**Background**

A rental firm hires out disinfection equipment to hospitals, schools and offices. It needs a self-driving robot that carries a 16 L ultrasonic atomizer, follows mapped routes and fills rooms with dry disinfectant mist. The units change hands weekly, get knocked in vans and doorways, and are looked after by depot staff with hand tools.

**Goals**

- Carry 16 L of liquid and run 4 hours on one charge.
- Give 3 L/h of mist, released at least 1,100 mm above the floor in a direction that staff can set.
- Travel at 0.7 m/s when full, climb dry ramps of 1 in 8 and cross 8 mm thresholds.
- Turn round on the spot in an 850 mm corridor.
- Stand safely on the ramp without power, yet let one person push a dead unit away.
- Warn of low and high liquid level, and spill nothing on the ramp.
- Let depot staff change the battery or a drive wheel with hand tools.

**Constraints**

- 500 units a year.
- Height at most 1,450 mm, for the delivery vans. Dry mass at most 60 kg. Filling height at most 850 mm.
- The liquids are dilute chlorine and peracetic acid solutions. The robot works in its own mist, indoors.
- The firm's charging dock has two sprung contacts, 178 mm (minus) and 198 mm (plus) above the floor. It gives 29.2 V at 8 A, and the robot may stop 30 mm to either side. The robot's contacts must never be live away from the dock.
- An emergency stop within reach of a standing person must cut both travel and mist.
- The maker builds sheet-metal and plastic equipment. It has no press tools for sheet metal, and its deburring tumbler is too small for large panels.

# The design

**Loads that size the robot**

1. **Ramp.** I size for the limit: 60 kg dry plus 16 kg of liquid, 76 kg. On 1 in 8 the slope pulls 76 × 9.81 × 0.124 = 92 N. Rolling resistance of 2% adds 15 N, and a start at 0.3 m/s² adds 23 N. On two 150 mm wheels, holding takes 3.5 N m each, steady climbing 4.0 and starting 4.9.

2. **Energy.** I allow 200 W on average. A 25.6 V, 40 Ah pack holds 1,024 Wh, which gives 5.1 hours.

**Turning in a corridor, gripping on a ramp**

3. **Two driven wheels near the middle, four casters.** The axle lies 15 mm ahead of the base's middle. The farthest point, the head's lower rear corner, sweeps a radius of about 370 mm, so the turning circle is 740 mm. With the drive axle at the front casters the same corner would need a circle of about 1,090 mm.

4. **Sprung drive wheels.** At the foot of the ramp the casters bridge the corner and the drive wheels must drop about 12 mm. Rigid wheels would hang clear. Each drive slides 15 mm up and down on two 12 mm posts. Four springs press with 2.1 N/mm × 32.5 mm = 68 N each. With the drives' own weight, estimated at 77 N, the tyres carry 350 N. A start on the ramp needs a friction of 130/350 = 0.37, which a dry floor gives.

5. **Hub motors with spring-applied brakes.** A worm gearmotor would hold the ramp by itself, but nobody could push the robot. Direct-drive motors roll freely. They are rated at 4.5 N m and peak at 10. The rating asks 4.5/(2π × 0.0495² × 0.03) = 9.7 kPa of air-gap shear. A 5 N m brake on each axle covers the 3.5 N m of holding. A red lever behind each wheel guard latches the brake open, and a switch then bars driving.

6. **Axle and slider.** If the whole 76 kg stands on two wheels, each takes 373 N, 40 mm outboard of the carrier: 15 N m. The 16 mm C45 axle, with its cable bore and flat, has a section modulus of about 325 mm³, so it sees 46 MPa. Ball bushes 57 mm long take the tyre's 45 mm offset from the posts.

**Liquid above, discs at constant depth**

7. **Tank on the deck.** A tank in the base would lower the weight, but would need a pump and hoses in disinfectant. On the deck the liquid feeds by gravity, and the fill opening lies at 742 mm. Battery and two steel counterweights sit forward to balance it.

8. **A shallow basin under the tank.** Discs in the tank floor would see the depth fall from 138 mm to nothing. A float valve instead holds about 40 mm over four discs. The valve shuts by spring when the tank is lifted off. The trough is 220 mm across but only 152 mm along the way of travel, which limits the rise on ramps. An overflow leads to a 1.7 L catch tank under the chassis.

9. **Mist through the tank.** A chimney in the middle takes about 1.3 L of tank room. A duct beside the tank would widen the robot. A fan blows filtered air up a standpipe in the basin, and the air carries the mist up chimney and pipe to a 45 degree elbow that turns by hand.

10. **Four discs, where six are needed.** Each takes 28 W and gives about 0.5 L/h, an estimate. Two more would add 56 W: 256 W × 4 h = 1,024 Wh, the whole battery. A longer pack would grow to the rear and load the rear casters. Yet four miss the 3 L/h, so the robot must get six discs and a 50 Ah pack: 1,280 Wh, 5.0 hours at 256 W. Basin, mist driver, the atomizer's 7 A plug and 7.5 A fuse, and the rear casters' load at the threshold must then be worked out again, and charging takes 6.3 hours.

**Seeing, stopping and docking in a wet cloud**

11. **A closed base.** A 5 mm steel chassis plate carries everything, and a 1.5 mm steel shell closes it. The lidar looks out of a slot 282 to 329 mm above the floor, whose back wall is swept at 45 degrees to leave it 270 degrees. The service cover has a gasket and no vents.

12. **Hoop and head.** The head holds the screen and, on its back at about 975 mm, the stop button. A pull on the hoop's top tips the robot at about 746 N × 219/918 = 178 N. On two 40 × 25 × 1.5 mm legs, whose feet lie 553 mm below the pull, that is 49 N m each, or 32 MPa.

13. **Supply.** The stop button opens a contactor that feeds wheel driver and atomizer. The computer stays on and the brakes close. Two 80 mm wide contacts meet the dock through a diode, so the battery never makes them live while the diode is sound; a second in series must guard against its failure.

**Making 500 a year**

- Chassis, shell, hoop, head and brackets: laser-cut and folded sheet, which needs no press tools; the hoop's legs are sawn tube. Small parts that a hand meets are tumbled; large flat plates have their edges broken on the mill, and folded panels by hand brush.
- Atomizer: injection-moulded, in ABS for housing, tank and lid, and PP for the basin. Welded plastic sheet would need hand-made leakproof seams round chimney, neck and valve. The tank opens downward so that its core can leave; its grips are screwed on from inside, then its floor is bonded in.
- Axles, hubs and posts: turned. Wheel carriers: milled from aluminium plate.
- Valve stem: PTFE. Float lever, fork and pin, and the tank's folded grips: 316 stainless.
- Bought: motor parts, brakes, bearings, bushes, casters, battery, computer, wheel driver, sensors, screen, discs, fan, float, plugs and fasteners.

**Cables and hoses**

- Each wheel's cable leaves through the hollow axle to a keyed plug under the chassis.
- One 17-core cable serves the head and runs inside a hoop leg.
- Two plugs in the atomizer's rear wall join it to the base.
- No pressurised hose is needed; the only liquid line is the overflow's drain.

**Assembly and service**

1. Build the hub motors and brakes on the bench.
2. Fit posts, carriers, springs and bridges to the chassis; clamp the drives on from below.
3. Add casters, counterweights, front sensors, switchgear and the electronics shelf.
4. Lower the shell; close deck and mounting plate; bolt on hoop and head.
5. Fit out housing and basin, screw the housing to the deck, then seat tank, lid and pipe.
6. Slide in the battery on its drawer and close the cover. Slide in the catch tank.

The battery comes out to the rear on its drawer after six screws and a plug; two nuts then free it from the drawer. With the robot raised on blocks, a drive comes off downward after two cap screws and a plug.

**Check against the brief**

- 16 L: met. It stands about 138 mm deep, 62 below the filling neck.
- 4 hours: met by calculation, 5.1; with six discs and the larger pack, 5.0.
- 3 L/h: missed. About 2 L/h is expected, to be tested. Six discs would give just 3.0, so one disc's output must be measured before their number is fixed.
- Mist height: met; the mouth's lowest edge is at 1,239 mm. Direction: met; the elbow turns full circle by hand.
- 0.7 m/s: met; the wheels' 102 rpm give 0.8.
- Ramp: met by calculation on dry floors, 4.0 N m against 4.5 rated. Wet ramps are excluded. The empty robot's nose is light there, so it starts gently. Whether it stays down in an emergency stop while backing downhill has still to be calculated.
- 8 mm threshold: to be tested. With an estimated 200 N on the rear casters it takes about 174 N, against 210 N of grip at a friction of 0.6. A 10 mm step would take about 208 N and leave no reserve.
- Turning: met, 740 mm.
- Holding without power: met, 5 N m against 3.5, at a friction of 92/350 = 0.26. Pushing by one person: met on the level, about 15 N with both levers down. On the ramp it would then run off with 77 N; a safe way to free it there is still to be designed.
- Level warnings: met by a two-point switch, at 25 and 52 mm above the basin's floor; the float holds about 35 there. No spill on the ramp: to be tested. A valve stuck open would overfill the 1.7 L catch tank, so a second shut-off is needed.
- Height: met, 1,288 mm. Filling height: met, 742 mm.
- Dry mass: about 55 kg estimated against 60, and nearly 2 more with the larger pack; to be weighed.
- Liquids: to be tested by soaking. Working in its own mist: to be tested for leaks and rust; the lidar's false echoes from droplets must be filtered out.
- Dock: met in height (178 and 198 mm) and width (80 mm for 60 of play); charging takes about 5 hours, and 6.3 with the larger pack.
- Emergency stop: met; at about 975 mm, it cuts the feed to wheels and mist.
- Battery and wheel change: met, with two hex keys and a spanner. Computer and control board come out only with the deck off.
- Lifting the full tank: filling in place is the normal way. Whoever does lift it has about 18 kg in hand, and by its smooth walls could drop 16 L of disinfectant. So a steel grip stands on its top at either side and takes 88 N. Hand recesses in the walls would keep the mould's core from leaving; the grips need only four plain holes. Someone may also pull the robot along by them, one more reason to latch the tank down.
- A light knock on the pipe unsnaps the lid. Lid and pipe can then hit someone and liquid splash out: latches must hold the lid to the tank, and the tank, which only rests there, to the housing.
- Once both are latched, a steady sideways push at the pipe's top tips the dry robot over one drive wheel at about 540 N × 135/1,288 = 57 N. The pipe must break away from the lid well below that, on a tether. The latches, and a joint that lets the pipe go at a known force, have still to be worked out together.

The model that follows still lacks the six discs, the larger pack, the second diode, the second shut-off, the latches and the breakaway pipe. I won't release it until all six are in and the open points above are settled.

design.py (build123d, millimetres) builds the pieces and their assembly, and ends with product, the parts list, where each made piece names the folder of its shop programs. Its other words: bodies: what moves as one, the first standing still; joins: how the copies of a body hold; joints: a tree, each at 0 in the pose drawn; stops: copies that meet at the end of a range; followers: pushed along until they touch; rolls: how it runs on the floor; springs: their two ends; cables: drawn only; order: each copy with the way it comes from, and how far; show: about six seconds of the product at work; along: threaded on before the wire is fixed; carries: the load of its use; yearly: how many are made in a year; spec: the ratings, loads, sizes and flows of such a product; drives: what moves each axis; tools: tool points with their payload; tolerances: datums, sizes and fits that matter, by piece. Part 1 of 4:

FILE: design.py
"""Mist disinfection robot: a two-wheel-drive carrier with a 16 L ultrasonic atomizer, a mist pipe and a screen head.

The front is -y, the robot's left is +x.
"""

from functools import cache
from math import acos, atan2, cos, degrees, hypot, radians, sin, sqrt, tan

from build123d import *


# ---------------------------------------------------------------- standard parts
CLEARANCE = {3: 3.4, 4: 4.5, 5: 5.5, 6: 6.6, 8: 9, 12: 12.5}
PITCH = {3: 0.5, 4: 0.7, 5: 0.8, 6: 1, 8: 1.25, 12: 1.75}
BUTTON_HEAD = {3: (5.7, 1.65, 2), 4: (7.6, 2.2, 2.5), 5: (9.5, 2.75, 3), 6: (10.5, 3.3, 4)}  # ISO 7380: diameter, height, key
PAN_HEAD = {2.9: (5.5, 2.4), 3.5: (6.6, 2.9)}  # tapping screws: diameter, height
PILOT = {2.9: 2.3, 3.5: 2.8}
CLINCH = {3: (4.2, 6.3, 1.5), 4: (5.4, 7.9, 2), 5: (6.4, 8.7, 2)}  # hole, body, height
CLIP_GROOVE, CLIP_D, CLIP_T = 3.2, 7, 0.6  # DIN 6799
BEARING_BORE, BEARING_D, BEARING_W = 17, 35, 10  # 6003-2RS
BUSH_D, BUSH_L = 21, 57  # LM12LUU
SWITCH_HOLE = 22.3  # IEC 60947-5-1 panel hole
GROMMET_HOLE, HOOP_GROMMET, GLAND_D = 20, (22, 17), 12
STEEL_WASHER, STUD_WASHER = (12, 6.4, 1.6), (9, 4.3, 0.8)  # ISO 7089 M6 and M4
WIDE_WASHER, LOCK_WASHER = (15, 5.3, 1), (7.6, 4.1, 0.9)  # ISO 7093 M5, DIN 127 M4
LUG, LUG_BARREL = (8.5, 4.3, 0.8), (4, 7, 18)  # crimp ring terminal M4; its barrel: diameter, from, to
SEAT_WASHER, BOARD_WASHER = (24, 13, 2.5), (9, 4.3, 0.8)  # nylon, M12 and M4: outside, bore, thickness
BOARD_T = 1.6

# ---------------------------------------------------------------- base shell
BASE_W, BASE_L, CORNER_R = 360, 550, 18
SKIRT_Z, SHELL_H, SKIN = 118, 240, 1.5
EDGE_BREAK = 0.3  # on the cut edges that a hand meets
SLOT_LOW, SLOT_HIGH = 164, 211  # lidar slot, above the skirt
SLOT_END_Y, SLOT_WALL_Y = -33, -155
LIDAR_Y, LIDAR_HOLE = -212, 84
LIDAR_COLLAR = (100, 77, 5)  # sponge under the slot's floor, stretched round the lidar's foot
SENSOR_H = 44
SENSOR_HOLES = [(-61, 11), (-38, 13), (12, 6), (38, 13), (61, 11)]  # x, diameter
FLANGE, FLANGE_X, FLANGE_FRONT_Y = 20, 169, -245  # inward flanges of the shell
HALF_W, HALF_L, WALL_H = BASE_W / 2, BASE_L / 2, SHELL_H - SKIN
DECK_Z = SKIRT_Z + SHELL_H


def pairs(*points):
    """Each point and its twin across the robot's middle."""
    return [(side * x, y) for x, y in points for side in (1, -1)]


def corners(dx, dy, x=0, y=0):
    return [(x + i * dx / 2, y + j * dy / 2) for j in (-1, 1) for i in (1, -1)]


SHELL_SCREWS = pairs((FLANGE_X, -150), (FLANGE_X, 130), (FLANGE_X, 260))
DECK_SCREWS = pairs((FLANGE_X, -188))
PLATE_SCREWS = pairs((FLANGE_X, -146), (FLANGE_X, 15))
SOLE_SCREWS = pairs((FLANGE_X, 200), (FLANGE_X, 233))
PLATE_W, PLATE_Y0, PLATE_Y1, PLATE_T = 356, -160, 270, 3
PLATE_Z = DECK_Z + PLATE_T
PLATE_BOLTS = pairs((102, -115))
SPARE_HOLE, SPARE_D = (0, -85), 18

# Rear panel, in x and height above the skirt
KEY_AT, ANTENNA_AT = (155, 198), (-156, 198)
HATCH, COVER = (232, 215), (266, 230)  # opens on the battery's drawer, the fuses, the wheel driver and the head's plug
COVER_GASKET_T, COVER_GAP, COVER_SPACER_D = 5, 3.5, 8  # soft sponge shuts the base against the mist; its 35 W leave through 0.8 m2 of skin, with 9 K
COVER_SCREWS, DOCK_CAMERA_AT = corners(248, 191, 0, 107.5), (0, 110)
REAR_SCREW_Y, REAR_TOP_FLANGE, REAR_FOOT_FLANGE = 262, 50, (HATCH[0] / 2 + 2, 156)
REAR_TOP_SCREWS, REAR_FOOT_SCREWS = pairs((35, REAR_SCREW_Y)), pairs((sum(REAR_FOOT_FLANGE) / 2, REAR_SCREW_Y))
CHARGE_H, CHARGE_WINDOW, CHARGE_CARRIER, CHARGE_CARRIER_T = 70, (70, 34), (130, 44), 5
CHARGE_SCREWS, CONTACT, CONTACT_T, CONTACT_PITCH, STUD_PITCH = pairs((55, 0)), (80, 14), 2, 20, 50
CARRIER_PLACES = [(x, CHARGE_H) for x, _ in CHARGE_SCREWS]
TERMINAL_SPACER = (8, 4.3, 10)  # passes freely through the carrier, so that each lug is clamped metal to metal

# ---------------------------------------------------------------- chassis and running gear
CHASSIS_W, CHASSIS_L, CHASSIS_T = 352, 542, 5
UNDER_Z = SKIRT_Z - CHASSIS_T
DRIVE_Y, TRACK, WHEEL_D, WHEEL_W = -15, 270, 150, 44
AXLE_Z = WHEEL_D / 2
CASTERS, CASTER_D, CASTER_W, TRAIL = corners(288, 394), 65, 34, 22
GUARD_X, GUARD_L, GUARD_H, GUARD_RETURN, GUARD_T, GUARD_TAB = 172, 190, 65, 40, 3, 22
GUARD_SCREWS = [(x, side * (GUARD_L / 2 + 13)) for side in (-1, 1) for x in (140, 154)]
ARCH_X, ARCH_SPAN, ARCH_H, ARCH_FOOT = (109.5, 162.5), 160, 54, 18  # with the bridge and its two cheeks it shuts the wheel's well
ARCH_SCREWS = [(TRACK / 2, side * (ARCH_SPAN / 2 + 10)) for side in (-1, 1)]
WHEEL_SOCKETS, WHEEL_PLUG = pairs((95, -135)), dict(d=20, socket=14, depth=15, tail=28)

# Hub motor, along its axis from the middle of the tyre, outward positive
HUB_D, RING_D, AIR_GAP_D, STACK = 126, 112, 99, (-15, 15)  # 4.5 N m ask 9.7 kPa of shear in the air gap
RING_T, STACK_BORE, END_TURNS = 3, 60, 3
HUB_JOINT, HUB_FLOOR, COVER_INSIDE, COVER_BOSS, COVER_BOSS_D = -18, 8, -16, -28, 46
HUB_SCREW_CIRCLE, HUB_SCREWS = 119, 6
HUB_POCKET, COVER_POCKET, POCKET_Z = (22, RING_D / 2 - RING_T), (29, 52), STACK[1] + END_TURNS + 1  # room for the end turns: radius from, to
PHASE_D, PHASE_PITCH, LEAD_OUT = 2, 2.1, ((26, 29.5), (-5, 5))  # the phases end on a potted bar, which passes the stator's web
LEAD_CLIP, LEAD_CLIPS = (4, 11, 3.6), [(23.5, 0), (-8, 19)]  # they hold the leads on the web, 6 from the encoder's ring
AXLE_END, AXLE_D, AXLE_FLAT, AXLE_BORE, LEAD_HOLE, MOTOR_CABLE = -63, 16, 6.5, 8.5, (-9, 8), 7.5
LEAD_SLEEVE = (LEAD_HOLE[1] + 0.2, 7, 8)  # keeps the motor's cores off the edges of the axle's cross hole
STATOR_SEAT, STATOR_FLAT, STATOR_FACE, COLLAR_D = 20, 9, -3, 22
BRAKE_D, BRAKE_L, BRAKE_SEAT, BRAKE_ROOM, BOSS_AF = 80, 17, -28.5, 35, 42  # its magnet sits on the axle's flat, its disc on the two flats of the cover's boss
# A lever behind each guard turns the brake's release cam, which latches at both ends: pushed down, the wheel is free
CAM_BORE, CAM_SPAN, CAM_TURN, RELEASE_SCREWS = 72, (-36, -32), 18, [(0, 49), (0, 61)]
RELEASE_W, RELEASE_T, RELEASE_SPAN, RELEASE_GRIP = 16, 4, (42, 118), 52

# Suspension
TRAVEL, CARRIER_X, CARRIER_T, CARRIER_W, CARRIER_H, STEM_W = 15, 90, 30, 124, 60, 44  # the foot of an 8 degree ramp takes 14 of droop
STEM_T, STEM_H = 20, 48  # the stem is thinner beside the brake
POST_D, POST_PITCH, STOP_RING = 12, 90, (22, 4)
POST_SPIGOT, POST_FLATS = (9, 4.5), (10, 8)  # the spigot stands in a reamed hole; the flats take a spanner
SPRING = dict(wire=1.8, outer=19, active_coils=10, free_length=75, fitted_length=42.5)  # 2.1 N/mm
CAP_T, CAP_PITCH, CLAMP_GAP = 8, 30, 0.5
BRIDGE_W, BRIDGE_SPAN, BRIDGE_T, BRIDGE_FOOT = 36, 142, 3, 24
BRIDGE_SCREWS = corners(18, BRIDGE_SPAN + 30)
BUFFER = 30
WING_Z = SKIRT_Z + STOP_RING[1] + TRAVEL
SPRING_Z = WING_Z + CARRIER_H + SEAT_WASHER[2]
POST_L = SPRING_Z + SPRING["fitted_length"] - SKIRT_Z
CAP_X = CARRIER_X - CARRIER_T / 2 + STEM_T / 2
CARRIER_FACE = CAP_X + STEM_T / 2 - TRACK / 2  # along the axle
THREAD_DEPTH, DRILL_DEPTH = 19, 23  # blind M6 holes

# ---------------------------------------------------------------- inside the base
BATTERY, BATTERY_Y, BATTERY_HANDLE = (124, 300, 118), -60, (130, 24, 14)  # far forward, which unloads the rear casters
COUNTERWEIGHT, COUNTERWEIGHTS, WEIGHT_HOLES = (50, 50, 80), pairs((130, -240)), pairs((14, 0))
WEIGHT_SCREWS = [(x + u, y + v) for x, y in COUNTERWEIGHTS for u, v in WEIGHT_HOLES]
BATTERY_PLUG, PLUG_AT, PLUG_DEPTH, PLUG_GRIP = (16, 36, 47), (43, 80), 12, 0.1  # the plug's contacts grip in the pack's socket
TRAY_T, TRAY_LIP, TRAY_FACE, TRAY_PRONG, TRAY_SCREWS = 2, 20, 36, 23, pairs((45, 20))  # a drawer, whose face is screwed to the service cover
CLAMP_W, CLAMP_T, CLAMP_FOOT, CLAMP_LIP, CLAMP_HOLES = 48, 3, 30, 22, pairs((13, 18))  # from the battery's end
CLAMP_PAD, CLAMP_PAD_ROOM = (CLAMP_W, 16, 3), 2
CLAMP_SCREWS, CLAMP_STUDS = ([(x, BATTERY_Y + side * (BATTERY[1] / 2 + y)) for x, y in CLAMP_HOLES] for side in (-1, 1))  # front, rear
LIDAR_SEAT, LIDAR_SPAN, LIDAR_SCREWS = 132, 150, corners(44, 36)
LIDAR_FEET = corners(LIDAR_SPAN + 26, 32)
BRACKET_T, CAMERA_BRACKET_W = 2, 104
CAMERA, CAMERA_Y, CAMERA_SCREWS, CAMERA_FEET = (164, 28, 30), -244.5, pairs((40, SENSOR_H)), pairs((40, 20))
FRAME_POSTS, FRAME_AF = pairs((118, 105), (88, 250)), 14
SHELF_H, SHELF_T, SHELF_W, SHELF_Y0, SHELF_Y1, SHELF_LIP = 158, 2, 276, -40, 252, 15
SHELF_Z = SKIRT_Z + SHELF_H + SHELF_T
UPPER_POST_L, POST_STUD = WALL_H - SHELF_H - SHELF_T, 14
GLANDS, GLAND_ROOM = pairs((64, 255)), 22  # in the deck, for the atomizer's two leads
SHELF_GROMMETS = pairs((112, 222)) + [(80, 222)]
HEAD_CABLE, HEAD_PLUG_D, HEAD_PLUG_L, HEAD_PLUG_H = 8, 14.5, 45, 14  # M12, moulded on the head's one cable; it passes the deck's grommet
CONTROL_BOARD, CONTROL_AT, CONTROL_HOLES, STANDOFF_L = (100, 70), (70, 10), corners(90, 60), 10
CONTROL_SOCKETS = dict(supply=(-30, 28), dock=(-6, 28), can=(22, 28), mist=(43, 6), stop=(22, -28), button=(-2, -28), computer=(-43, -4))
# Bought units: middle, body, and the screw holes in their ears
COMPUTER = dict(at=(-62, 20), body=(104, 100, 40), ears=corners(116, 70))
DRIVER = dict(at=(-25, 165), body=(130, 96, 31), ears=corners(142, 60))
CONVERTER = dict(at=(98, 160), body=(60, 56, 24), ears=[(0, -34), (0, 34)])
CONTACTOR = dict(at=(131, 146), body=(42, 42, 58), ears=[(0, -27), (0, 27)])
MAIN_RELAY = dict(at=(133, 228), body=(28, 28, 36), ears=[(-20, 0), (20, 0)])
CHARGE_DIODE = dict(MAIN_RELAY, at=(-100, 224), body=(28, 28, 14))
FUSE = dict(at=(87, 178), body=(36, 88, 30), ears=[(0, -50), (0, 50)])
BUS = dict(at=(-85, 157), body=(18, 76, 18), ears=[(0, -44), (0, 44)])
BREAKOUT = dict(at=(12, 234), body=(44, 28, 26), ears=[(-28, -12), (28, 0)])
EAR_T = 3

# Catch tank of 1.7 L under the downpipe; lifted over the cradle's lip, it slides out to the rear
CATCH_PLAN, CATCH_Z, CATCH_H, CATCH_WALL, CATCH_MOUTH = [(100, 56), (100, 156), (86, 176), (86, 266)], 50, 54, 3, 30
CRADLE_T, CRADLE_SPAN, CRADLE_Y, CRADLE_FOOT, TONGUE_W, TONGUE_LIP = 2, 206, (112, 156), 20, 50, (9, 30)  # the lip: length, angle
CRADLE_SCREWS = corners(228, 24, 0, sum(CRADLE_Y) / 2)


def ears(*units):
    return [(u["at"][0] + x, u["at"][1] + y) for u in units for x, y in u["ears"]]


def on_both_sides(points, x=0):
    """Points of the left drive, given from the wheel's axis, and those of the right one."""
    return [(side * (x + u), DRIVE_Y + side * v) for side in (1, -1) for u, v in points]


SHELF_UNIT_SCREWS = ears(COMPUTER, DRIVER, CONVERTER, BREAKOUT)
FLOOR_UNIT_SCREWS = ears(CONTACTOR, MAIN_RELAY, CHARGE_DIODE, FUSE, BUS)
GUIDE_POSTS = on_both_sides([(0, -POST_PITCH / 2), (0, POST_PITCH / 2)], CARRIER_X)
STANDOFFS = [(CONTROL_AT[0] + x, CONTROL_AT[1] + y) for x, y in CONTROL_HOLES]
CHASSIS_M5 = (on_both_sides(GUARD_SCREWS) + on_both_sides(ARCH_SCREWS) + on_both_sides(BRIDGE_SCREWS, CARRIER_X) + CLAMP_SCREWS + CRADLE_SCREWS
              + [(x, LIDAR_Y + y) for x, y in LIDAR_FEET] + [(x, CAMERA_Y + y) for x, y in CAMERA_FEET])

# ---------------------------------------------------------------- hoop and head
HOOP_W, HOOP_Y, HOOP_TOP, HOOP_R = 280, 252.5, 918, 35
LEG, YOKE_H, SOLE_T, GUSSET_T = (40, 25), 42, 4, 3
LEG_X, LEG_Z = HOOP_W / 2 - LEG[0] / 2, PLATE_Z + SOLE_T
LEG_L = HOOP_TOP - YOKE_H - LEG_Z
SOLE = (80, 177, 190, 268)  # x from, to; y from, to
GUSSET = [(12.5, 0), (12.5, 65), (-12.5, 65), (-12.5, 42), (-38, 14), (-58, 10), (-58, 0)]  # from the leg's middle
HEAD_PLATE, HEAD_PLATE_T, HEAD_SCREWS, CABLE_SLOT = (110, 80), 3, corners(84, 58), (56, 16)
HEAD_W, HEAD_Y, HEAD_Z = 208, 148, HOOP_TOP + HEAD_PLATE_T
HEAD_H, HEAD_DEPTH, HEAD_TOP = 104, 190, (44, 127)  # the floor is level
FACE_L, BACK_L = hypot(HEAD_TOP[0], HEAD_H), hypot(HEAD_DEPTH - HEAD_TOP[1], HEAD_H)
FACE_ANGLE, BACK_ANGLE = degrees(atan2(HEAD_H, HEAD_TOP[0])), degrees(atan2(HEAD_H, HEAD_DEPTH - HEAD_TOP[1]))
SCREEN, SCREEN_T, SCREEN_WINDOW = (200, 104), 2, (176, 80)
BACK_LIPS, BACK_SCREWS = (17, 22), pairs((85, BACK_L / 2 - 10.5), (85, 15 - BACK_L / 2))
BACK_GAP, BACK_GASKET_T, BACK_SPACER_D = 1.4, 2, 6
TURRET_Y, TURRET_D, TURRET_H, TURRET_FLOOR, TURRET_WINDOW = 88, 64, 50, 4, (56, 2)
BUTTON_AT, BUTTON_HOLE = (-72, 100), 12.4
STOP_AT, SPEAKER_AT = (0, 0), (58, 0)  # on the head's back
JUNCTION, JUNCTION_AT, JUNCTION_HOLES, JUNCTION_ENTRY = (36, 56, 38), (-74, HOOP_Y - HEAD_Y), [(0, -22), (0, 22)], 28
JUNCTION_SCREWS = [(JUNCTION_AT[0] + x, JUNCTION_AT[1] + y) for x, y in JUNCTION_HOLES]

# ---------------------------------------------------------------- atomizer, from the middle of its seam
ATOMIZER_Y, SEAM_Z, CUBE, TANK_H, HOUSING_H = 55, 520, 360, 222, 137
EDGE_R, BEVEL, WALL = 36, 19, 3
DRAFT = 1  # the upright faces lean in from the seam
INSIDE_R, ROOT_R, BEVEL_R, STEP_R = WALL / 2, WALL / 4, WALL, 0.5  # inside corners: between walls, at ribs and bosses, behind the bevels, beside a seat
SEAM_GAP = 1
WINDOW, WINDOW_Z, WINDOW_FLANGE = (19, 115), 92, (4, 2)
PANEL, PANEL_Z, PANEL_T, RECESS = (132, 93), -58, 1.5, 1
KNOB_D, KNOB_SPAN, KNOB_SHAFT, KNOB_FLAT = 48, (3, 20.5), 6, 1.5  # 6 mm D shaft
KNOB_RIB, KNOB_RIB_L, KNOB_GRIP = 0.6, 5, 0.1
KNOB_WALL, KNOB_FACE_T, KNOB_BOSS_D = 2.2, 2.5, 10
LID, LID_Y, LID_T, LID_BORDER, GROOVE, GROOVE_PITCH = (268, 298), 10, 3, 12, (1.6, 0.8), 28
FILL_OPENING, FILL_R, NECK_H, NECK_T, TANK_GATE = 226, 20, 16, 2.6, (0, -126)
LID_GASKET, LID_GASKET_T, GASKET_SEAT = (1.5, 5.5), 3, (7, 2)  # from the fill opening; its seat: width, depth
GRIP_X, GRIP_W, GRIP_T, GRIP_SPAN, GRIP_H, GRIP_FOOT, GRIP_PITCH = 147.5, 20, 4, 124, 46, 20, 148  # on the tank's top, beside the lid
GRIP_SCREWS = corners(2 * GRIP_X, GRIP_PITCH)
# Four arms snap under the tank's neck, with 30 N each: 25 N at the nozzle don't lift the lid, 40 N at its rear lip do
SNAP_W, SNAP_T, SNAP_PITCH, BARB, BARB_LEAD = 20, 2, 120, 1, 25
COLLAR_FOOT_D, COLLAR_TOP_D, COLLAR_H, PIPE_SEAT = 100, 76, 28, 3
PIPE_D, PIPE_WALL, PIPE_L = 63, 2, 464  # PVC pipe, ISO 161
SOCKET_D, SOCKET_L, ELBOW_R, ELBOW_ANGLE = 68.5, 30, 40, 45
SOCKET_BORE, TAPE_T, TAPE_W, TAPE_SHOWS = 63.5, 0.4, 12, 8  # the socket squeezes a narrow band of the foam, and turns with 0.5 to 1 N m
PIPE_FOAM_T, PIPE_FOAM_L = 1.5, 24  # round the pipe's foot
LID_Z = SEAM_Z + TANK_H
PIPE_Z = LID_Z + LID_T + PIPE_SEAT
ELBOW_Z = PIPE_Z + PIPE_L - SOCKET_L + PIPE_WALL

# Inside the atomizer
FEET, FOOT_D, FOOT_H = corners(210, 230), 36, SEAM_Z - HOUSING_H - PLATE_Z
FOOT_SLEEVE, SLEEVE_GRIP, TOWER_D, SPRUE_D = (10, 5.3, 40), 0.08, 16, 7  # the sleeves stand on the deck, locate the housing and take the screws' preload
PILLARS, PILLAR_D, PILLAR_BOSS = [(55, -116), (-100, -70), *pairs((104, 80))], 26, 11
SOCKETS, MIST_PLUG = pairs((16, -88)), dict(d=16, socket=11.5, depth=13, tail=26)  # GX16 in the rear wall: power, signal
GRILLE, GRILLE_Z, GRILLE_H, GRILLE_BOSS, GRILLE_SCREWS, FILTER = (146, 62), -39, 9, 4.5, pairs((65, 0)), (122, 58, 8)
TANK_FLOOR_Z, CHIMNEY_FOOT_D, CHIMNEY_BORE = 3, 110, 61
TANK_RIBS, RIB_T, RIB_H = [(176, (15, 75)), (222, (45,))], 2.4, 30  # reach and turns: toward the sides, and into the corners
LEDGE, GLUE_GAP = 1.3, 0.3  # the tank's floor seats on a ledge in its wall
TANK_FEET, TANK_FOOT_D, TANK_FOOT_BORE, TANK_FOOT_Z, REST_GAP = corners(192, 129, 32, -19.5), 10, 6.2, -13, 0.3
TRAY_Z, BASIN, BASIN_AT, BASIN_Z = -0.4, (220, 152), (33, -19), -72
UNDER_BASIN = BASIN_Z - WALL
TRAY_INSET, TRAY_RIM = 8, 2  # the rim leads the drips of a lifted tank into the trough
BASIN_GASKET_W, BASIN_GASKET_T = 6, 5  # soft sponge, 3 kPa: the empty tank's weight squeezes it
WEIR_AT, WEIR, WEIR_Z = (-7.5, -37), (125, 2.4), -20  # breaks the slosh, and keeps the waves off the float
DISC_D, DISC_T, DISC_PITCH, DISC_OPENING, SEAL_D, SEAL_H, SEAL_ROOM = 20, 1.3, 44, 16, 24, 5.6, 4.6
HOLDER_BOSS, HOLDER_PITCH, HOLDER_T = 7, 38, 2.5
HOLDER_SOCKET = (34.6, 29.8, 6.5)  # a wall round each holder keeps the floor flat over the seal: outside, bore, height
FAN_AT, FAN, FAN_H, FAN_PITCH, DUCT_D, DUCT_TAPER, DUCT_DROP, BAFFLE_Z = (97, -19), 80, 25, 71.5, 74, 6, 8, -6
# The overflow passes more than the open valve gives, down through the base into the catch tank; pulling its tube drains the basin.
DRAIN_AT, DRAIN_D, DRAIN_BORE, DRAIN_END, DRAIN_HOLE = (80, 41), 20, 13, -150, 21
OVERFLOW_D, OVERFLOW_BORE, OVERFLOW_Z, OVERFLOW_SEAT = 16, 12, -16, (15.7, 12)
DOWNPIPE_D, DOWNPIPE_WALL, DOWNPIPE_Z, DOWNPIPE_L, DOWNPIPE_GROMMET = 25, 1.5, 110, 270, 32  # from the floor; PVC pipe, ISO 161
SWITCH_AT, SWITCH_STEM, LOW_LEVEL, HIGH_LEVEL = (-52, -15), 64, 25, 52  # over the basin's floor; the high level lies just under the overflow
VALVE_AT, VALVE_D, VALVE_HEAD, VALVE_SEAL_T, VALVE_SEAT_Z, VALVE_END = (-38, -66), 4, (20, 2.5), 1.5, 7, -11
VALVE_SEAT_D, VALVE_LAND = 16, 0.3
VALVE_SPRING = dict(wire=0.45, outer=6.5, active_coils=4, free_length=11, fitted_length=8)  # 1.2 N, and with the liquid 100 kPa on the land
STRAINER_D, STRAINER_H, STRAINER_WALL, STRAINER_GRIP, STRAINER_SPIGOT = 32, 16, 1.5, 0.6, (24, 4)  # it is stretched over its spigot: bore, height
PIVOT_ARM, PIVOT_DROP, PIVOT_D, LEVER_W, LEVER_T, FLOAT_ARM, FLOAT = 8, 7, 4, 20, 1, 60, (50, 36)  # holds the liquid about 40 over the discs
PIVOT = (VALVE_AT[0] + PIVOT_ARM, VALVE_AT[1], VALVE_END - PIVOT_DROP)
FORK_H, FORK_GAP, FORK_SCREWS = 13, 0.3, [(-20, 0), (-31, 0)]
FORK_W = LEVER_W + 2 * FORK_GAP + 2 * LEVER_T
SINK_Y, SINK_L, SINK_H, SINK_BASE, FIN_T, FIN_PITCH, FINS, SINK_FOOT = 120, 100, 20, 4, 2, 9, 8, (14, 2.5)  # it hangs under the basin's tray, in the filtered air
SINK_W = (FINS - 1) * FIN_PITCH + FIN_T
SINK_SCREWS, SINK_BOSS = corners(80, 84), 14
SINK_Z = TRAY_Z - WALL - SINK_BOSS
MIST_BOARD, PAD_T = (110, 100), 1
MIST_HOLES = pairs(*((2 * FIN_PITCH, y) for y in (-45, 0, 45)))  # a screw within 18 of every power transistor
MIST_BOARD_Z = SINK_H + BOARD_WASHER[2]  # from the sink's feet
MIST_SOCKETS = dict(supply=(47, 22), signal=(47, 0), knob=(47, -24), fan=(49, -13), level=(-47, -42))
DISC_SOCKETS = [(-47, y) for y in (-31, -13, 13, 31)]


def under_atomizer(points):
    return [(x, ATOMIZER_Y + y) for x, y in points]


DOWNPIPE = under_atomizer([DRAIN_AT])
CATCH_MOUTH_AT = [(x - 2, y) for x, y in DOWNPIPE]


# ---------------------------------------------------------------- turned outlines: radius, height, and a chamfer where there is one
def broken(points):
    """The outline with its chamfers drawn."""
    out = []
    for k, (r, z, *size) in enumerate(points):
        for u, v, *_ in (points[k - 1], points[(k + 1) % len(points)]) if size else ():
            share = size[0] / hypot(u - r, v - z)
            out.append((r + (u - r) * share, z + (v - z) * share))
        out += [] if size else [(r, z)]
    return out


OUTER_FACE, JOURNAL_R, SEAT_R, SPIGOT_R = WHEEL_W / 2, BEARING_BORE / 2 - 0.006, BEARING_D / 2 - 0.01, RING_D / 2 - 0.02  # journals 17 g6 and seats 35 N7, drawn amid their bands: the outer rings turn
AXLE_TIP, INNER_BEARING = HUB_FLOOR + BEARING_W, COVER_INSIDE - BEARING_W
AXLE_OUTLINE = broken([
    (0, AXLE_END), (AXLE_D / 2, AXLE_END, 0.5), (AXLE_D / 2, BRAKE_SEAT), (JOURNAL_R, BRAKE_SEAT + 0.8), (JOURNAL_R, COVER_INSIDE),
    (COLLAR_D / 2, COVER_INSIDE), (COLLAR_D / 2, STATOR_FACE), (STATOR_SEAT / 2 + 0.015, STATOR_FACE), (STATOR_SEAT / 2 + 0.015, HUB_FLOOR, 0.4),
    (JOURNAL_R, HUB_FLOOR), (JOURNAL_R, AXLE_TIP, 0.5), (0, AXLE_TIP)])
HUB_OUTLINE = broken([
    (0, OUTER_FACE), (0, AXLE_TIP + 1.5), (14, AXLE_TIP + 1.5), (14, AXLE_TIP + 0.2), (SEAT_R, AXLE_TIP + 0.2), (SEAT_R, HUB_FLOOR, 0.5),
    (RING_D / 2, HUB_FLOOR), (RING_D / 2, HUB_JOINT, 0.5), (HUB_D / 2, HUB_JOINT, 0.5), (HUB_D / 2, OUTER_FACE, 1)])
HUB_COVER_OUTLINE = broken([
    (14, COVER_BOSS), (COVER_BOSS_D / 2, COVER_BOSS, 1), (COVER_BOSS_D / 2, -OUTER_FACE), (HUB_D / 2 - 0.2, -OUTER_FACE, 0.3), (HUB_D / 2 - 0.2, HUB_JOINT),
    (SPIGOT_R, HUB_JOINT), (SPIGOT_R, COVER_INSIDE, 0.5), (SEAT_R, COVER_INSIDE, 0.5), (SEAT_R, INNER_BEARING), (14, INNER_BEARING)])
POST_SPIGOT_R = POST_SPIGOT[0] / 2 - 0.01
GUIDE_POST_OUTLINE = broken([(0, -POST_SPIGOT[1]), (POST_SPIGOT_R, -POST_SPIGOT[1], 0.4), (POST_SPIGOT_R, 0), (POST_D / 2, 0), (POST_D / 2, POST_L, 0.5), (0, POST_L)])
STUD_OUTLINE = broken([(0, -POST_STUD), (3, -POST_STUD, 0.8), (3, -2), (2.3, -2), (2.3, 0), (0, 0)])
TURRET_OUTLINE = broken([
    (CLEARANCE[12] / 2, 0), (TURRET_D / 2, 0, 0.3), (TURRET_D / 2, TURRET_H, 0.5), (TURRET_WINDOW[0] / 2 + 0.2, TURRET_H),
    (TURRET_WINDOW[0] / 2 + 0.2, TURRET_H - TURRET_WINDOW[1]), (25, TURRET_H - TURRET_WINDOW[1]), (25, TURRET_FLOOR), (CLEARANCE[12] / 2, TURRET_FLOOR)])


def clip_pin(head_d, head_h, length, groove_at):
    """A headed 4 mm pin that hangs from z = 0, with a groove for an E-clip whose upper face lies at -groove_at."""
    r, foot = VALVE_D / 2, -groove_at - CLIP_T - 0.05
    return broken([(0, -length), (r, -length, 0.4), (r, foot), (CLIP_GROOVE / 2, foot), (CLIP_GROOVE / 2, -groove_at), (r, -groove_at),
                   (r, 0), (head_d / 2, 0), (head_d / 2, head_h), (0, head_h)])


VALVE_Z = VALVE_SEAT_Z + VALVE_SEAL_T
VALVE_CLIP_AT, PIVOT_CLIP_AT = VALVE_Z + VALVE_SPRING["fitted_length"] - 0.05, FORK_W + 0.3
VALVE_OUTLINE = clip_pin(*VALVE_HEAD, VALVE_Z - VALVE_END, VALVE_CLIP_AT)
PIVOT_OUTLINE = clip_pin(7, 1.5, FORK_W + 3, PIVOT_CLIP_AT)

# ---------------------------------------------------------------- features that many pieces share
BELOW, ABOVE = (Align.CENTER, Align.CENTER, Align.MAX), (Align.CENTER, Align.CENTER, Align.MIN)


def level(z):
    return Plane.XY.offset(z)


def holes(plane, points, d, depth):
    """Holes that go from the plane into the piece."""
    with Locations(plane), Locations(*points):
        Cylinder(d / 2, depth, align=BELOW, mode=Mode.SUBTRACT)


def drilled(plane, points, d, depth):
    """Blind holes that end in the drill's point."""
    holes(plane, points, d, depth)
    with Locations(plane.offset(-depth)), Locations(*points):
        Cone(0, d / 2, d / 2 / tan(radians(59)), align=BELOW, mode=Mode.SUBTRACT)


def tapped(plane, points, d, thread, depth):
    holes(plane, points, d, thread)
    drilled(plane, points, d - PITCH[d], depth)


def block(xs, ys, zs, mode=Mode.ADD):
    with Locations((sum(xs) / 2, sum(ys) / 2, sum(zs) / 2)):
        Box(abs(xs[1] - xs[0]), abs(ys[1] - ys[0]), abs(zs[1] - zs[0]), mode=mode)


def posts(points, d, z0, z1, taper=0, mode=Mode.ADD):
    """Round bosses of diameter d at z0, which narrow toward z1 by the taper in degrees."""
    tip = d / 2 - abs(z1 - z0) * tan(radians(taper))
    with Locations(*[(x, y, min(z0, z1)) for x, y in points]):
        if taper:
            Cone(*((d / 2, tip) if z1 > z0 else (tip, d / 2)), abs(z1 - z0), align=ABOVE, mode=mode)
        else:
            Cylinder(d / 2, abs(z1 - z0), align=ABOVE, mode=mode)


def outline(plane, points, radius=0):
    """A closed outline of straight sides, with its corners rounded."""
    area = sum(a[0] * b[1] - a[1] * b[0] for a, b in zip(points, points[1:] + points[:1]))
    with BuildSketch(plane) as shape:
        Polygon(*(points if area > 0 else points[::-1]), align=None)
        if radius:
            fillet(shape.vertices(), radius)
    return shape.sketch


def panel(plane, size, radius, at=((0, 0),)):
    with BuildSketch(plane) as shape:
        with Locations(*at):
            RectangleRounded(*size, radius)
    return shape.sketch


def slots(plane, length, width, at=((0, 0),), angle=0):
    with BuildSketch(plane) as shape:
        with Locations(*at):
            SlotOverall(length, width, rotation=angle)
    return shape.sketch


def spun(points):
    revolve(outline(Plane.XZ, points), Axis.Z)


def face_at(part, z):
    """The largest level face at this height."""
    return part.faces().filter_by(Plane.XY).filter_by_position(Axis.Z, z - 0.01, z + 0.01).sort_by(SortBy.AREA)[-1]


def circles_at(part, z, points=None):
    """The round rims at this height: all of them, or those about the points."""
    rims = part.edges().filter_by(GeomType.CIRCLE).filter_by(lambda edge: edge.is_closed and abs(edge.arc_center.Z - z) < 0.01)
    return rims.filter_by(lambda edge: not points or any((edge.arc_center - (x, y, z)).length < 0.01 for x, y in points))


def creases(part):
    """The edges at which two faces meet at an angle."""
    normals = {}
    for face in part.faces():
        for edge in face.edges():
            normals.setdefault(edge, []).append(face.normal_at(edge @ 0.5))
    return ShapeList(edge for edge, ways in normals.items() if ways[0].get_angle(ways[-1]) > 20)


def dress(sheet):
    """Breaks the outline of a welded sheet that is too large for the tumbler, on both sides."""
    rims = ShapeList(edge for face in sheet.faces() for edge in face.inner_wires().edges())
    chamfer((creases(sheet.part) - rims).filter_by(lambda edge: abs(edge.length - SKIN) > 0.01), EDGE_BREAK)


def bent(plane, points, t, radius=None):
    """The section of a folded sheet. The points follow one skin; the metal lies to their left."""
    line = [Vector(*p) for p in points]
    ways = [(b - a).normalized() for a, b in zip(line, line[1:])]
    left = [Vector(-w.Y, w.X) for w in ways]
    other = [p + (m + n) * (t / (1 + m.dot(n))) for p, m, n in zip(line, left[:1] + left, left + left[-1:])]
    with BuildSketch(plane) as section:
        Polygon(*[(p.X, p.Y) for p in line + other[::-1]], align=None)
        for k in range(1, len(line) - 1):
            inner, outer = (other[k], line[k]) if ways[k - 1].cross(ways[k]).Z > 0 else (line[k], other[k])
            for corner, r in ((outer, (radius or t) + t), (inner, radius or t)):
                fillet(section.vertices().sort_by_distance(corner)[0], r)
    return section.sketch


def hat(plane, span, height, foot, t):
    """The section of a bracket that stands on two outward feet; span and height are taken outside."""
    a = span / 2
    return bent(plane, [(a + foot, t), (a, t), (a, height), (-a, height), (-a, t), (-a - foot, t)], t)


# ---------------------------------------------------------------- base shell
def make_shell(dressed=True):
    with BuildPart() as shell:
        for side in (1, -1):  # the sides are channels, with a flange at top and bottom
            line = [(side * x, z) for x, z in ((HALF_W - FLANGE, 0), (HALF_W, 0), (HALF_W, WALL_H), (HALF_W - FLANGE, WALL_H))]
            extrude(bent(Plane.XZ.offset(SKIN - HALF_L), line[::side], SKIN), BASE_L - SKIN)
        block((-HALF_W, HALF_W), (-HALF_L, FLANGE_FRONT_Y), (0, SLOT_HIGH), Mode.SUBTRACT)
        nose = [(-HALF_W, FLANGE_FRONT_Y), (-HALF_W, -HALF_L), (HALF_W, -HALF_L), (HALF_W, FLANGE_FRONT_Y)]
        extrude(bent(Plane.XY, nose, SKIN, CORNER_R - SKIN), SLOT_LOW)
        block((-HALF_W, HALF_W), (-HALF_L, SLOT_END_Y), (SLOT_LOW, SLOT_HIGH), Mode.SUBTRACT)
        block((-HALF_W, HALF_W), (FLANGE_FRONT_Y - 2, FLANGE_FRONT_Y), (0, 3 * SKIN), Mode.SUBTRACT)  # bend reliefs
        extrude(panel(Plane.XY, (2 * ARCH_X[1] + 3, ARCH_SPAN + 6), 3, [(0, DRIVE_Y)]), SKIN, mode=Mode.SUBTRACT)  # room for the wheel arches
        for x, d in SENSOR_HOLES:
            holes(Plane.XZ.offset(HALF_L), [(x, SENSOR_H)], d, SKIN)
        holes(level(WALL_H), DECK_SCREWS + PLATE_SCREWS + SOLE_SCREWS, CLINCH[4][0], SKIN)
        holes(level(SKIN), SHELL_SCREWS, CLINCH[4][0], SKIN)
        if dressed:
            dress(shell)
            chamfer([edge for x, _ in SENSOR_HOLES for edge in circles_at(shell, SENSOR_H, [(x, -HALF_L)])], EDGE_BREAK)
    return shell.part


def make_rear_panel(dressed=True):
    """Lies flat: x as on the robot, y its height above the skirt. Its openings are."""
    with BuildPart() as rear:
        extrude(panel(Plane.XY, (BASE_W, WALL_H), 2 * SKIN, [(0, WALL_H / 2)]), SKIN)
        extrude(panel(Plane.XY, (HATCH[0], 2 * HATCH[1]), 6), SKIN, mode=Mode.SUBTRACT)
        near, far = REAR_FOOT_FLANGE
        for x0, x1, edge, way in ((-REAR_TOP_FLANGE, REAR_TOP_FLANGE, WALL_H, -1), (near, far, 0, 1), (-far, -near, 0, 1)):  # flanges, with bend reliefs
            block((x0 - 2, x1 + 2), (edge, edge + way * 3 * SKIN), (0, SKIN), Mode.SUBTRACT)
            extrude(bent(Plane.YZ.offset(x0), [(edge + way * 4 * SKIN, 0), (edge, 0), (edge, FLANGE)][::-way], SKIN), x1 - x0)
        for places, face in ((REAR_TOP_SCREWS, WALL_H - SKIN), (REAR_FOOT_SCREWS, 0)):
            holes(Plane.XZ.offset(-face), [(x, HALF_L - y) for x, y in places], CLINCH[4][0], SKIN)
        holes(level(SKIN), [KEY_AT], SWITCH_HOLE, SKIN)
        holes(level(SKIN), [ANTENNA_AT], CLEARANCE[12], SKIN)
        holes(level(SKIN), COVER_SCREWS, CLINCH[4][0], SKIN)
        if dressed:
            dress(rear)
    return rear.part


def slot_line(behind=0):
    """The back of the lidar slot, swept at 45 degrees to leave the scanner 270 degrees."""
    x, run = HALF_W - SKIN, SLOT_END_Y - SLOT_WALL_Y - SKIN
    end, front, slant = SLOT_END_Y - SKIN, SLOT_WALL_Y + behind, behind * sqrt(2)
    return [(-x, end + slant), (run - x + slant - behind, front), (x - run - slant + behind, front), (x, end + slant)]


def slot_plate_outline():
    return slot_line(6) + [(HALF_W - SKIN, SKIN - HALF_L), (SKIN - HALF_W, SKIN - HALF_L)]


def make_slot_floor():
    with BuildPart() as floor:
        extrude(outline(Plane.XY, slot_plate_outline()), SKIN)
        fillet(floor.edges().filter_by(Axis.Z).group_by(Axis.Y)[0], CORNER_R - SKIN)
        holes(level(SKIN), [(0, LIDAR_Y)], LIDAR_HOLE, SKIN)
    return floor.part


def make_lidar_collar():
    return make_ring(*LIDAR_COLLAR)


def make_slot_wall(dressed=True):
    with BuildPart() as wall:
        extrude(bent(Plane.XY, slot_line(), SKIN), SLOT_HIGH - SLOT_LOW)
        if dressed:
            dress(wall)
    return wall.part


def make_brow():
    """The underside and the front edge of the overhanging deck."""
    height, x, notch = WALL_H - SLOT_HIGH, HALF_W - SKIN, HALF_W - FLANGE - 0.3
    with BuildPart() as brow:
        extrude(bent(Plane.YZ, [(-HALF_L, height), (-HALF_L, 0), (2 * SKIN - HALF_L + 1, 0)], SKIN), x, both=True)
        extrude(outline(Plane.XY, slot_line(6) + [(x, 2 * SKIN - HALF_L), (-x, 2 * SKIN - HALF_L)]), SKIN)
        for side in (1, -1):  # room for the shell's top flanges
            room = [(notch, height), (notch, height - SKIN), (x - SKIN, height - SKIN), (x, height - 2 * SKIN), (x, height)]
            extrude(outline(Plane.XZ.offset(HALF_L), [(side * u, v) for u, v in room]), -SKIN, mode=Mode.SUBTRACT)
    return brow.part


def make_deck():
    with BuildPart() as deck:
        extrude(panel(Plane.XY, (BASE_W, BASE_L), 1), SKIN)
        top = level(SKIN)
        holes(top, DECK_SCREWS + PLATE_SCREWS + SOLE_SCREWS + REAR_TOP_SCREWS, CLEARANCE[4], SKIN)
        holes(top, FRAME_POSTS, CLEARANCE[6], SKIN)
        holes(top, PLATE_BOLTS + under_atomizer(FEET), CLINCH[5][0], SKIN)
        holes(top, GLANDS, GLAND_D + 0.2, SKIN)
        holes(top, DOWNPIPE, DOWNPIPE_GROMMET + 4, SKIN)
        holes(top, [SPARE_HOLE], SPARE_D + 1, SKIN)
        holes(top, [(-LEG_X, HOOP_Y)], HOOP_GROMMET[0], SKIN)
    return deck.part


def make_mounting_plate():
    with BuildPart() as plate:
        extrude(panel(Plane.XY, (PLATE_W, PLATE_Y1 - PLATE_Y0), 2, [(0, (PLATE_Y0 + PLATE_Y1) / 2)]), PLATE_T)
        top = level(PLATE_T)
        holes(top, PLATE_SCREWS + SOLE_SCREWS + REAR_TOP_SCREWS, CLEARANCE[4], PLATE_T)
        holes(top, PLATE_BOLTS, CLEARANCE[5], PLATE_T)
        holes(top, FRAME_POSTS, CLEARANCE[6], PLATE_T)
        holes(top, under_atomizer(FEET + [(0, 0)]), FOOT_SLEEVE[0] + 1.2, PLATE_T)
        holes(top, [(-LEG_X, HOOP_Y)], HOOP_GROMMET[0] + 6, PLATE_T)
        holes(top, GLANDS, GLAND_ROOM, PLATE_T)
        holes(top, DOWNPIPE, DOWNPIPE_GROMMET, PLATE_T)
        holes(top, [SPARE_HOLE], SPARE_D, PLATE_T)
    return plate.part


def cover_outline():
    """It reaches down over the edge of the chassis."""
    return panel(Plane.XY, COVER, 6, [(0, COVER[1] / 2 - CHASSIS_T)])


def make_service_cover():
    with BuildPart() as cover:
        extrude(cover_outline(), SKIN)
        extrude(panel(Plane.XY, CHARGE_WINDOW, 4, [(0, CHARGE_H)]), SKIN, mode=Mode.SUBTRACT)
        holes(level(SKIN), COVER_SCREWS + TRAY_SCREWS, CLEARANCE[4], SKIN)
        holes(level(SKIN), [DOCK_CAMERA_AT], CLEARANCE[12], SKIN)
        holes(level(SKIN), CARRIER_PLACES, CLINCH[4][0], SKIN)
    return cover.part


def make_cover_gasket():
    with BuildPart() as gasket:
        extrude(cover_outline(), COVER_GASKET_T)
        extrude(panel(Plane.XY, HATCH, 6, [(0, HATCH[1] / 2)]), COVER_GASKET_T, mode=Mode.SUBTRACT)
        holes(level(COVER_GASKET_T), COVER_SCREWS, COVER_SPACER_D, COVER_GASKET_T)
    return gasket.part


def make_contact_carrier():
    with BuildPart() as carrier:
        extrude(panel(Plane.XY, CHARGE_CARRIER, 5), CHARGE_CARRIER_T)
        holes(level(CHARGE_CARRIER_T), CHARGE_SCREWS + corners(STUD_PITCH, CONTACT_PITCH), CLEARANCE[4], CHARGE_CARRIER_T)
        holes(level(CHARGE_CARRIER_T), [(0, -CONTACT_PITCH / 2), (0, CONTACT_PITCH / 2)], TERMINAL_SPACER[0] + 1, CHARGE_CARRIER_T)
    return carrier.part


def make_charging_contact():
    with BuildPart() as contact:
        extrude(panel(Plane.XY, CONTACT, 3), CONTACT_T)
        holes(level(CONTACT_T), pairs((STUD_PITCH / 2, 0)) + [(0, 0)], 4, CONTACT_T)
    return contact.part


# ---------------------------------------------------------------- chassis
def make_chassis_plate():
    inner, outer, length, stem = TRACK / 2 - WHEEL_W / 2 - 4, TRACK / 2 + WHEEL_W / 2 + 3, WHEEL_D / 2 + 3, STEM_W / 2 + 3
    brake = CAP_X + STEM_T / 2 - 2
    half = [(CARRIER_X - BRIDGE_W / 2, stem), (brake, stem), (brake, BRAKE_ROOM), (inner, BRAKE_ROOM), (inner, length), (outer, length)]
    opening = half + [(x, -y) for x, y in half[::-1]]
    with BuildPart() as plate:
        extrude(panel(Plane.XY, (CHASSIS_W, CHASSIS_L), 6), CHASSIS_T)
        extrude(panel(Plane.XY, (COVER[0] + 4, HALF_L), 2, [(0, HALF_L / 2)]), CHASSIS_T)  # the hatch's sill
        for side in (1, -1):  # the front corners follow the shell's
            nose = [(side * CHASSIS_W / 2, 12 - CHASSIS_L / 2), (side * CHASSIS_W / 2, -CHASSIS_L / 2), (side * (CHASSIS_W / 2 - 12), -CHASSIS_L / 2)]
            extrude(outline(Plane.XY, nose), CHASSIS_T, mode=Mode.SUBTRACT)
            extrude(outline(Plane.XY, [(side * x, DRIVE_Y + y) for x, y in opening], 3), CHASSIS_T, mode=Mode.SUBTRACT)
        top = level(CHASSIS_T)
        holes(top, CASTERS, CLEARANCE[12], CHASSIS_T)
        holes(top, FRAME_POSTS + WEIGHT_SCREWS, CLEARANCE[6], CHASSIS_T)
        holes(top, GUIDE_POSTS, POST_SPIGOT[0], CHASSIS_T)
        holes(top, SHELL_SCREWS + REAR_FOOT_SCREWS, CLEARANCE[4] + 0.5, CHASSIS_T)
        holes(top, WHEEL_SOCKETS, WHEEL_PLUG["d"] + 0.3, CHASSIS_T)
        holes(top, DOWNPIPE, DOWNPIPE_D + 0.6, CHASSIS_T)
        holes(top, CHASSIS_M5, 5, CHASSIS_T)
        holes(top, FLOOR_UNIT_SCREWS, 4, CHASSIS_T)
    return plate.part

def make_wheel_guard():
    """Hangs from z = 0; x as on the robot's left side."""
    a, inner, edge = GUARD_L / 2, GUARD_X - GUARD_RETURN, GUARD_X - 4 * GUARD_T
    with BuildPart() as guard:
        extrude(bent(level(-2 * GUARD_T), [(inner, -a), (GUARD_X, -a), (GUARD_X, a), (inner, a)], GUARD_T), 2 * GUARD_T - GUARD_H)
        block((GUARD_X - GUARD_T, GUARD_X), (2 * GUARD_T - a, a - 2 * GUARD_T), (-2 * GUARD_T, -0.5))
        for side in (1, -1):
            tab = [(side * (a + GUARD_TAB), 0), (side * (a - GUARD_T), 0), (side * (a - GUARD_T), -3 * GUARD_T)]
            extrude(bent(Plane.YZ.offset(inner), tab[::side], GUARD_T), edge - inner)
        holes(Plane.XY, GUARD_SCREWS, CLEARANCE[5], GUARD_T)
    return guard.part


def make_wheel_arch():
    """Stands on z = 0; x as on the robot's left side."""
    inner, outer = ARCH_X
    edge = outer - 3 * SKIN
    with BuildPart() as arch:
        extrude(hat(Plane.YZ.offset(inner), ARCH_SPAN, ARCH_H, ARCH_FOOT, SKIN), edge - inner)
        extrude(bent(Plane.XZ, [(outer, 0.5), (outer, ARCH_H), (edge, ARCH_H)], SKIN), ARCH_SPAN / 2 - 2 * SKIN, both=True)
        holes(level(SKIN), ARCH_SCREWS, CLEARANCE[5], SKIN)
    return arch.part


def bridge_side():
    return panel(Plane.XY, (BRIDGE_SPAN, POST_L + BRIDGE_T), BRIDGE_T, [(0, (POST_L + BRIDGE_T) / 2)])


def make_inner_cheek():
    """Lies flat, y up from the chassis."""
    with BuildPart() as cheek:
        extrude(bridge_side(), SKIN)
    return cheek.part


def make_outer_cheek():
    """Stands between the bridge and the arch; the brake rises into its notch."""
    with BuildPart() as cheek:
        extrude(bridge_side(), SKIN)
        block((-ARCH_SPAN / 2, ARCH_SPAN / 2), (0, ARCH_H), (0, SKIN))
        extrude(panel(Plane.XY, (2 * BRAKE_ROOM, 36), 6), SKIN, mode=Mode.SUBTRACT)
    return cheek.part


def make_counterweight():
    with BuildPart() as weight:
        Box(*COUNTERWEIGHT, align=ABOVE)
        tapped(Plane((0, 0, 0), x_dir=(1, 0, 0), z_dir=(0, 0, -1)), WEIGHT_HOLES, 6, THREAD_DEPTH, DRILL_DEPTH)
    return weight.part


def catch_body(inset=0):
    """The catch tank's skin, or what lies inside it by the inset; x and y as on the robot."""
    middle = level(CATCH_H / 2)
    with BuildPart() as body:
        with BuildSketch(middle) as plan:
            Polygon(*CATCH_PLAN, *[(-x, y) for x, y in CATCH_PLAN[::-1]], align=None)
            fillet(plan.vertices(), 16)
            if inset:
                offset(amount=-inset)
        extrude(amount=CATCH_H / 2 - inset, taper=DRAFT)
        fillet(body.edges().group_by(Axis.Z)[-1], 2 * CATCH_WALL - inset)
        mirror(about=middle)
    return body.part


def make_catch_tank():
    with BuildPart() as tank:
        add(catch_body())
        add(catch_body(CATCH_WALL), mode=Mode.SUBTRACT)
        holes(level(CATCH_H), CATCH_MOUTH_AT, CATCH_MOUTH, CATCH_WALL)
    return tank.part


def make_cradle():
    """A hat that hangs from the chassis, with a tongue that has a stop in front and a lip behind; the catch tank lies on z = 0."""
    front, back, (lip, angle) = CATCH_PLAN[0][1] - 1, CATCH_PLAN[-1][1] - 3, TONGUE_LIP
    tongue = [(back + lip * cos(radians(angle)), lip * sin(radians(angle))), (back, 0), (front, 0), (front, 16)]
    top = UNDER_Z - CATCH_Z
    with BuildPart() as cradle:
        extrude(hat(Plane((0, CRADLE_Y[0], top), x_dir=(1, 0, 0), z_dir=(0, 1, 0)), CRADLE_SPAN, top + CRADLE_T, CRADLE_FOOT, CRADLE_T), CRADLE_Y[1] - CRADLE_Y[0])
        extrude(bent(Plane.YZ, tongue, CRADLE_T), TONGUE_W / 2, both=True)
        holes(level(top), CRADLE_SCREWS, CLEARANCE[5], CRADLE_T)
    return cradle.part


def make_release_lever():
    """About the wheel's axis: it runs to the rear beside the tyre, and its grip turns outward behind the guard."""
    (root, tip), face = RELEASE_SPAN, CAM_SPAN[1]
    with BuildPart() as lever:
        extrude(bent(Plane.YZ, [(root, face), (tip, face), (tip, face + RELEASE_GRIP)], RELEASE_T), RELEASE_W / 2, both=True)
        fillet(lever.edges().filter_by(Axis.Y).group_by(Axis.Z)[-1], 5)
        holes(level(face + RELEASE_T), RELEASE_SCREWS, CLEARANCE[4], RELEASE_T)
    return lever.part


def make_axle():
    with BuildPart() as axle:
        spun(AXLE_OUTLINE)
        block((AXLE_FLAT, COLLAR_D), (-COLLAR_D, COLLAR_D), (AXLE_END, BRAKE_SEAT), Mode.SUBTRACT)  # under the cap, and keys the brake
        block((STATOR_FLAT, COLLAR_D), (-COLLAR_D, COLLAR_D), (STATOR_FACE, AXLE_TIP), Mode.SUBTRACT)  # keys the stator
        drilled(Plane((0, 0, AXLE_END), z_dir=(0, 0, -1)), [(0, 0)], AXLE_BORE, LEAD_HOLE[0] + 4 - AXLE_END)  # cable way
        holes(Plane((COLLAR_D / 2, 0, LEAD_HOLE[0]), z_dir=(1, 0, 0)), [(0, 0)], LEAD_HOLE[1], COLLAR_D / 2)
    return axle.part


HUB_SCREW_PLACES = [(HUB_SCREW_CIRCLE / 2 * cos(a), HUB_SCREW_CIRCLE / 2 * sin(a)) for a in (radians(360 * k / HUB_SCREWS) for k in range(HUB_SCREWS))]
HUB_THREAD = (9.5, 12)


def ring_pocket(inner, outer, z0, z1):
    revolve(outline(Plane.XZ, [(inner, z0), (outer, z0), (outer, z1), (inner, z1)]), Axis.Z, mode=Mode.SUBTRACT)


def make_wheel_hub():
    with BuildPart() as hub:
        spun(HUB_OUTLINE)
        ring_pocket(HUB_POCKET[0], RING_D / 2, HUB_FLOOR, STACK[1])  # the magnet ring stops on this shoulder
        ring_pocket(*HUB_POCKET, STACK[1], POCKET_Z)
        tapped(Plane((0, 0, HUB_JOINT), x_dir=(1, 0, 0), z_dir=(0, 0, -1)), HUB_SCREW_PLACES, 3, *HUB_THREAD)
    return hub.part


def make_hub_cover():
    with BuildPart() as cover:
        spun(HUB_COVER_OUTLINE)
        ring_pocket(*COVER_POCKET, COVER_INSIDE, -POCKET_Z)
        holes(level(HUB_JOINT), HUB_SCREW_PLACES, CLEARANCE[3], OUTER_FACE + HUB_JOINT)
        for side in (1, -1):  # these flats drive the brake's disc
            block((side * BOSS_AF / 2, side * COVER_BOSS_D), (-COVER_BOSS_D, COVER_BOSS_D), (COVER_BOSS, -OUTER_FACE), Mode.SUBTRACT)
    return cover.part


CARRIER_FOOT, CARRIER_WING, CARRIER_TOP = CLAMP_GAP - AXLE_FLAT, WING_Z - AXLE_Z, WING_Z - AXLE_Z + CARRIER_H
CAP_THREAD, BUSH_LIP_D, CARRIER_POCKET = (16, 20), 14, (48, 40)


def carrier_section():
    """About the axle: a stem with an open seat, and a wing for the two bushes."""
    a, b = STEM_W / 2, CARRIER_W / 2
    with BuildSketch() as section:
        Polygon((-a, CARRIER_FOOT), (a, CARRIER_FOOT), (a, CARRIER_WING), (b, CARRIER_WING), (b, CARRIER_TOP), (-b, CARRIER_TOP), (-b, CARRIER_WING), (-a, CARRIER_WING), align=None)
        fillet([v for v in section.vertices() if abs(v.X) < b and v.Y > 0], 7)
        fillet([v for v in section.vertices() if abs(v.X) > b - 1], 2)
        with Locations((0, -AXLE_D / 2)):
            SlotCenterToCenter(AXLE_D, AXLE_D + 0.04, rotation=90, mode=Mode.SUBTRACT)
        with Locations((0, CARRIER_WING + CARRIER_H / 2 - 2)):
            RectangleRounded(*CARRIER_POCKET, 8, mode=Mode.SUBTRACT)
    return section.sketch


def make_wheel_carrier():
    """Lies on its side: z along the axle, y up."""
    top = Plane((0, CARRIER_TOP, CARRIER_T / 2), x_dir=(1, 0, 0), z_dir=(0, 1, 0))
    foot = Plane((0, CARRIER_FOOT, STEM_T / 2), x_dir=(1, 0, 0), z_dir=(0, -1, 0))
    with BuildPart() as carrier:
        extrude(carrier_section(), CARRIER_T)
        block((-STEM_W, STEM_W), (CARRIER_FOOT, STEM_H), (STEM_T, CARRIER_T), Mode.SUBTRACT)
        holes(top, pairs((POST_PITCH / 2, 0)), BUSH_D, BUSH_L)
        holes(top, pairs((POST_PITCH / 2, 0)), BUSH_LIP_D, CARRIER_H)
        with Locations(top), Locations(*pairs((POST_PITCH / 2, 0))):
            Cone(BUSH_D / 2, BUSH_D / 2 + 0.5, 0.5, align=BELOW, mode=Mode.SUBTRACT)
        tapped(foot, pairs((CAP_PITCH / 2, 0)), 6, *CAP_THREAD)
    return carrier.part


def make_axle_cap():
    with BuildPart() as cap:
        extrude(panel(Plane.XY, (STEM_T, STEM_W + 4), 3), CAP_T)
        holes(level(CAP_T), [(0, -CAP_PITCH / 2), (0, CAP_PITCH / 2)], CLEARANCE[6], CAP_T)
    return cap.part


def tapped_ends(*ends):
    for z, way in ends:
        tapped(Plane((0, 0, z), z_dir=(0, 0, way)), [(0, 0)], 6, THREAD_DEPTH, DRILL_DEPTH)


def make_guide_post():
    with BuildPart() as post:
        spun(GUIDE_POST_OUTLINE)
        tapped_ends((-POST_SPIGOT[1], -1), (POST_L, 1))
        for side in (1, -1):
            block((-POST_D, POST_D), (side * POST_FLATS[0] / 2, side * POST_D), (POST_L - POST_FLATS[1], POST_L), Mode.SUBTRACT)
    return post.part


def make_ring(outer, inner, height):
    with BuildPart() as ring:
        Cylinder(outer / 2, height, align=ABOVE)
        holes(level(height), [(0, 0)], inner, height)
    return ring.part


def make_suspension_spring():
    return make_ring(SPRING["outer"], SPRING["outer"] - 2 * SPRING["wire"], SPRING["fitted_length"])


def make_stop_ring():
    return make_ring(STOP_RING[0], POST_D - 0.4, STOP_RING[1])


def make_suspension_bridge():
    with BuildPart() as bridge:
        extrude(hat(Plane.YZ, BRIDGE_SPAN, POST_L + BRIDGE_T, BRIDGE_FOOT, BRIDGE_T), BRIDGE_W / 2, both=True)
        holes(level(POST_L + BRIDGE_T), [(0, -POST_PITCH / 2), (0, POST_PITCH / 2)], CLEARANCE[6], BRIDGE_T)
        holes(level(POST_L + BRIDGE_T), [(0, 0)], CLEARANCE[8], BRIDGE_T)
        holes(level(BRIDGE_T), BRIDGE_SCREWS, CLEARANCE[5], BRIDGE_T)
    return bridge.part
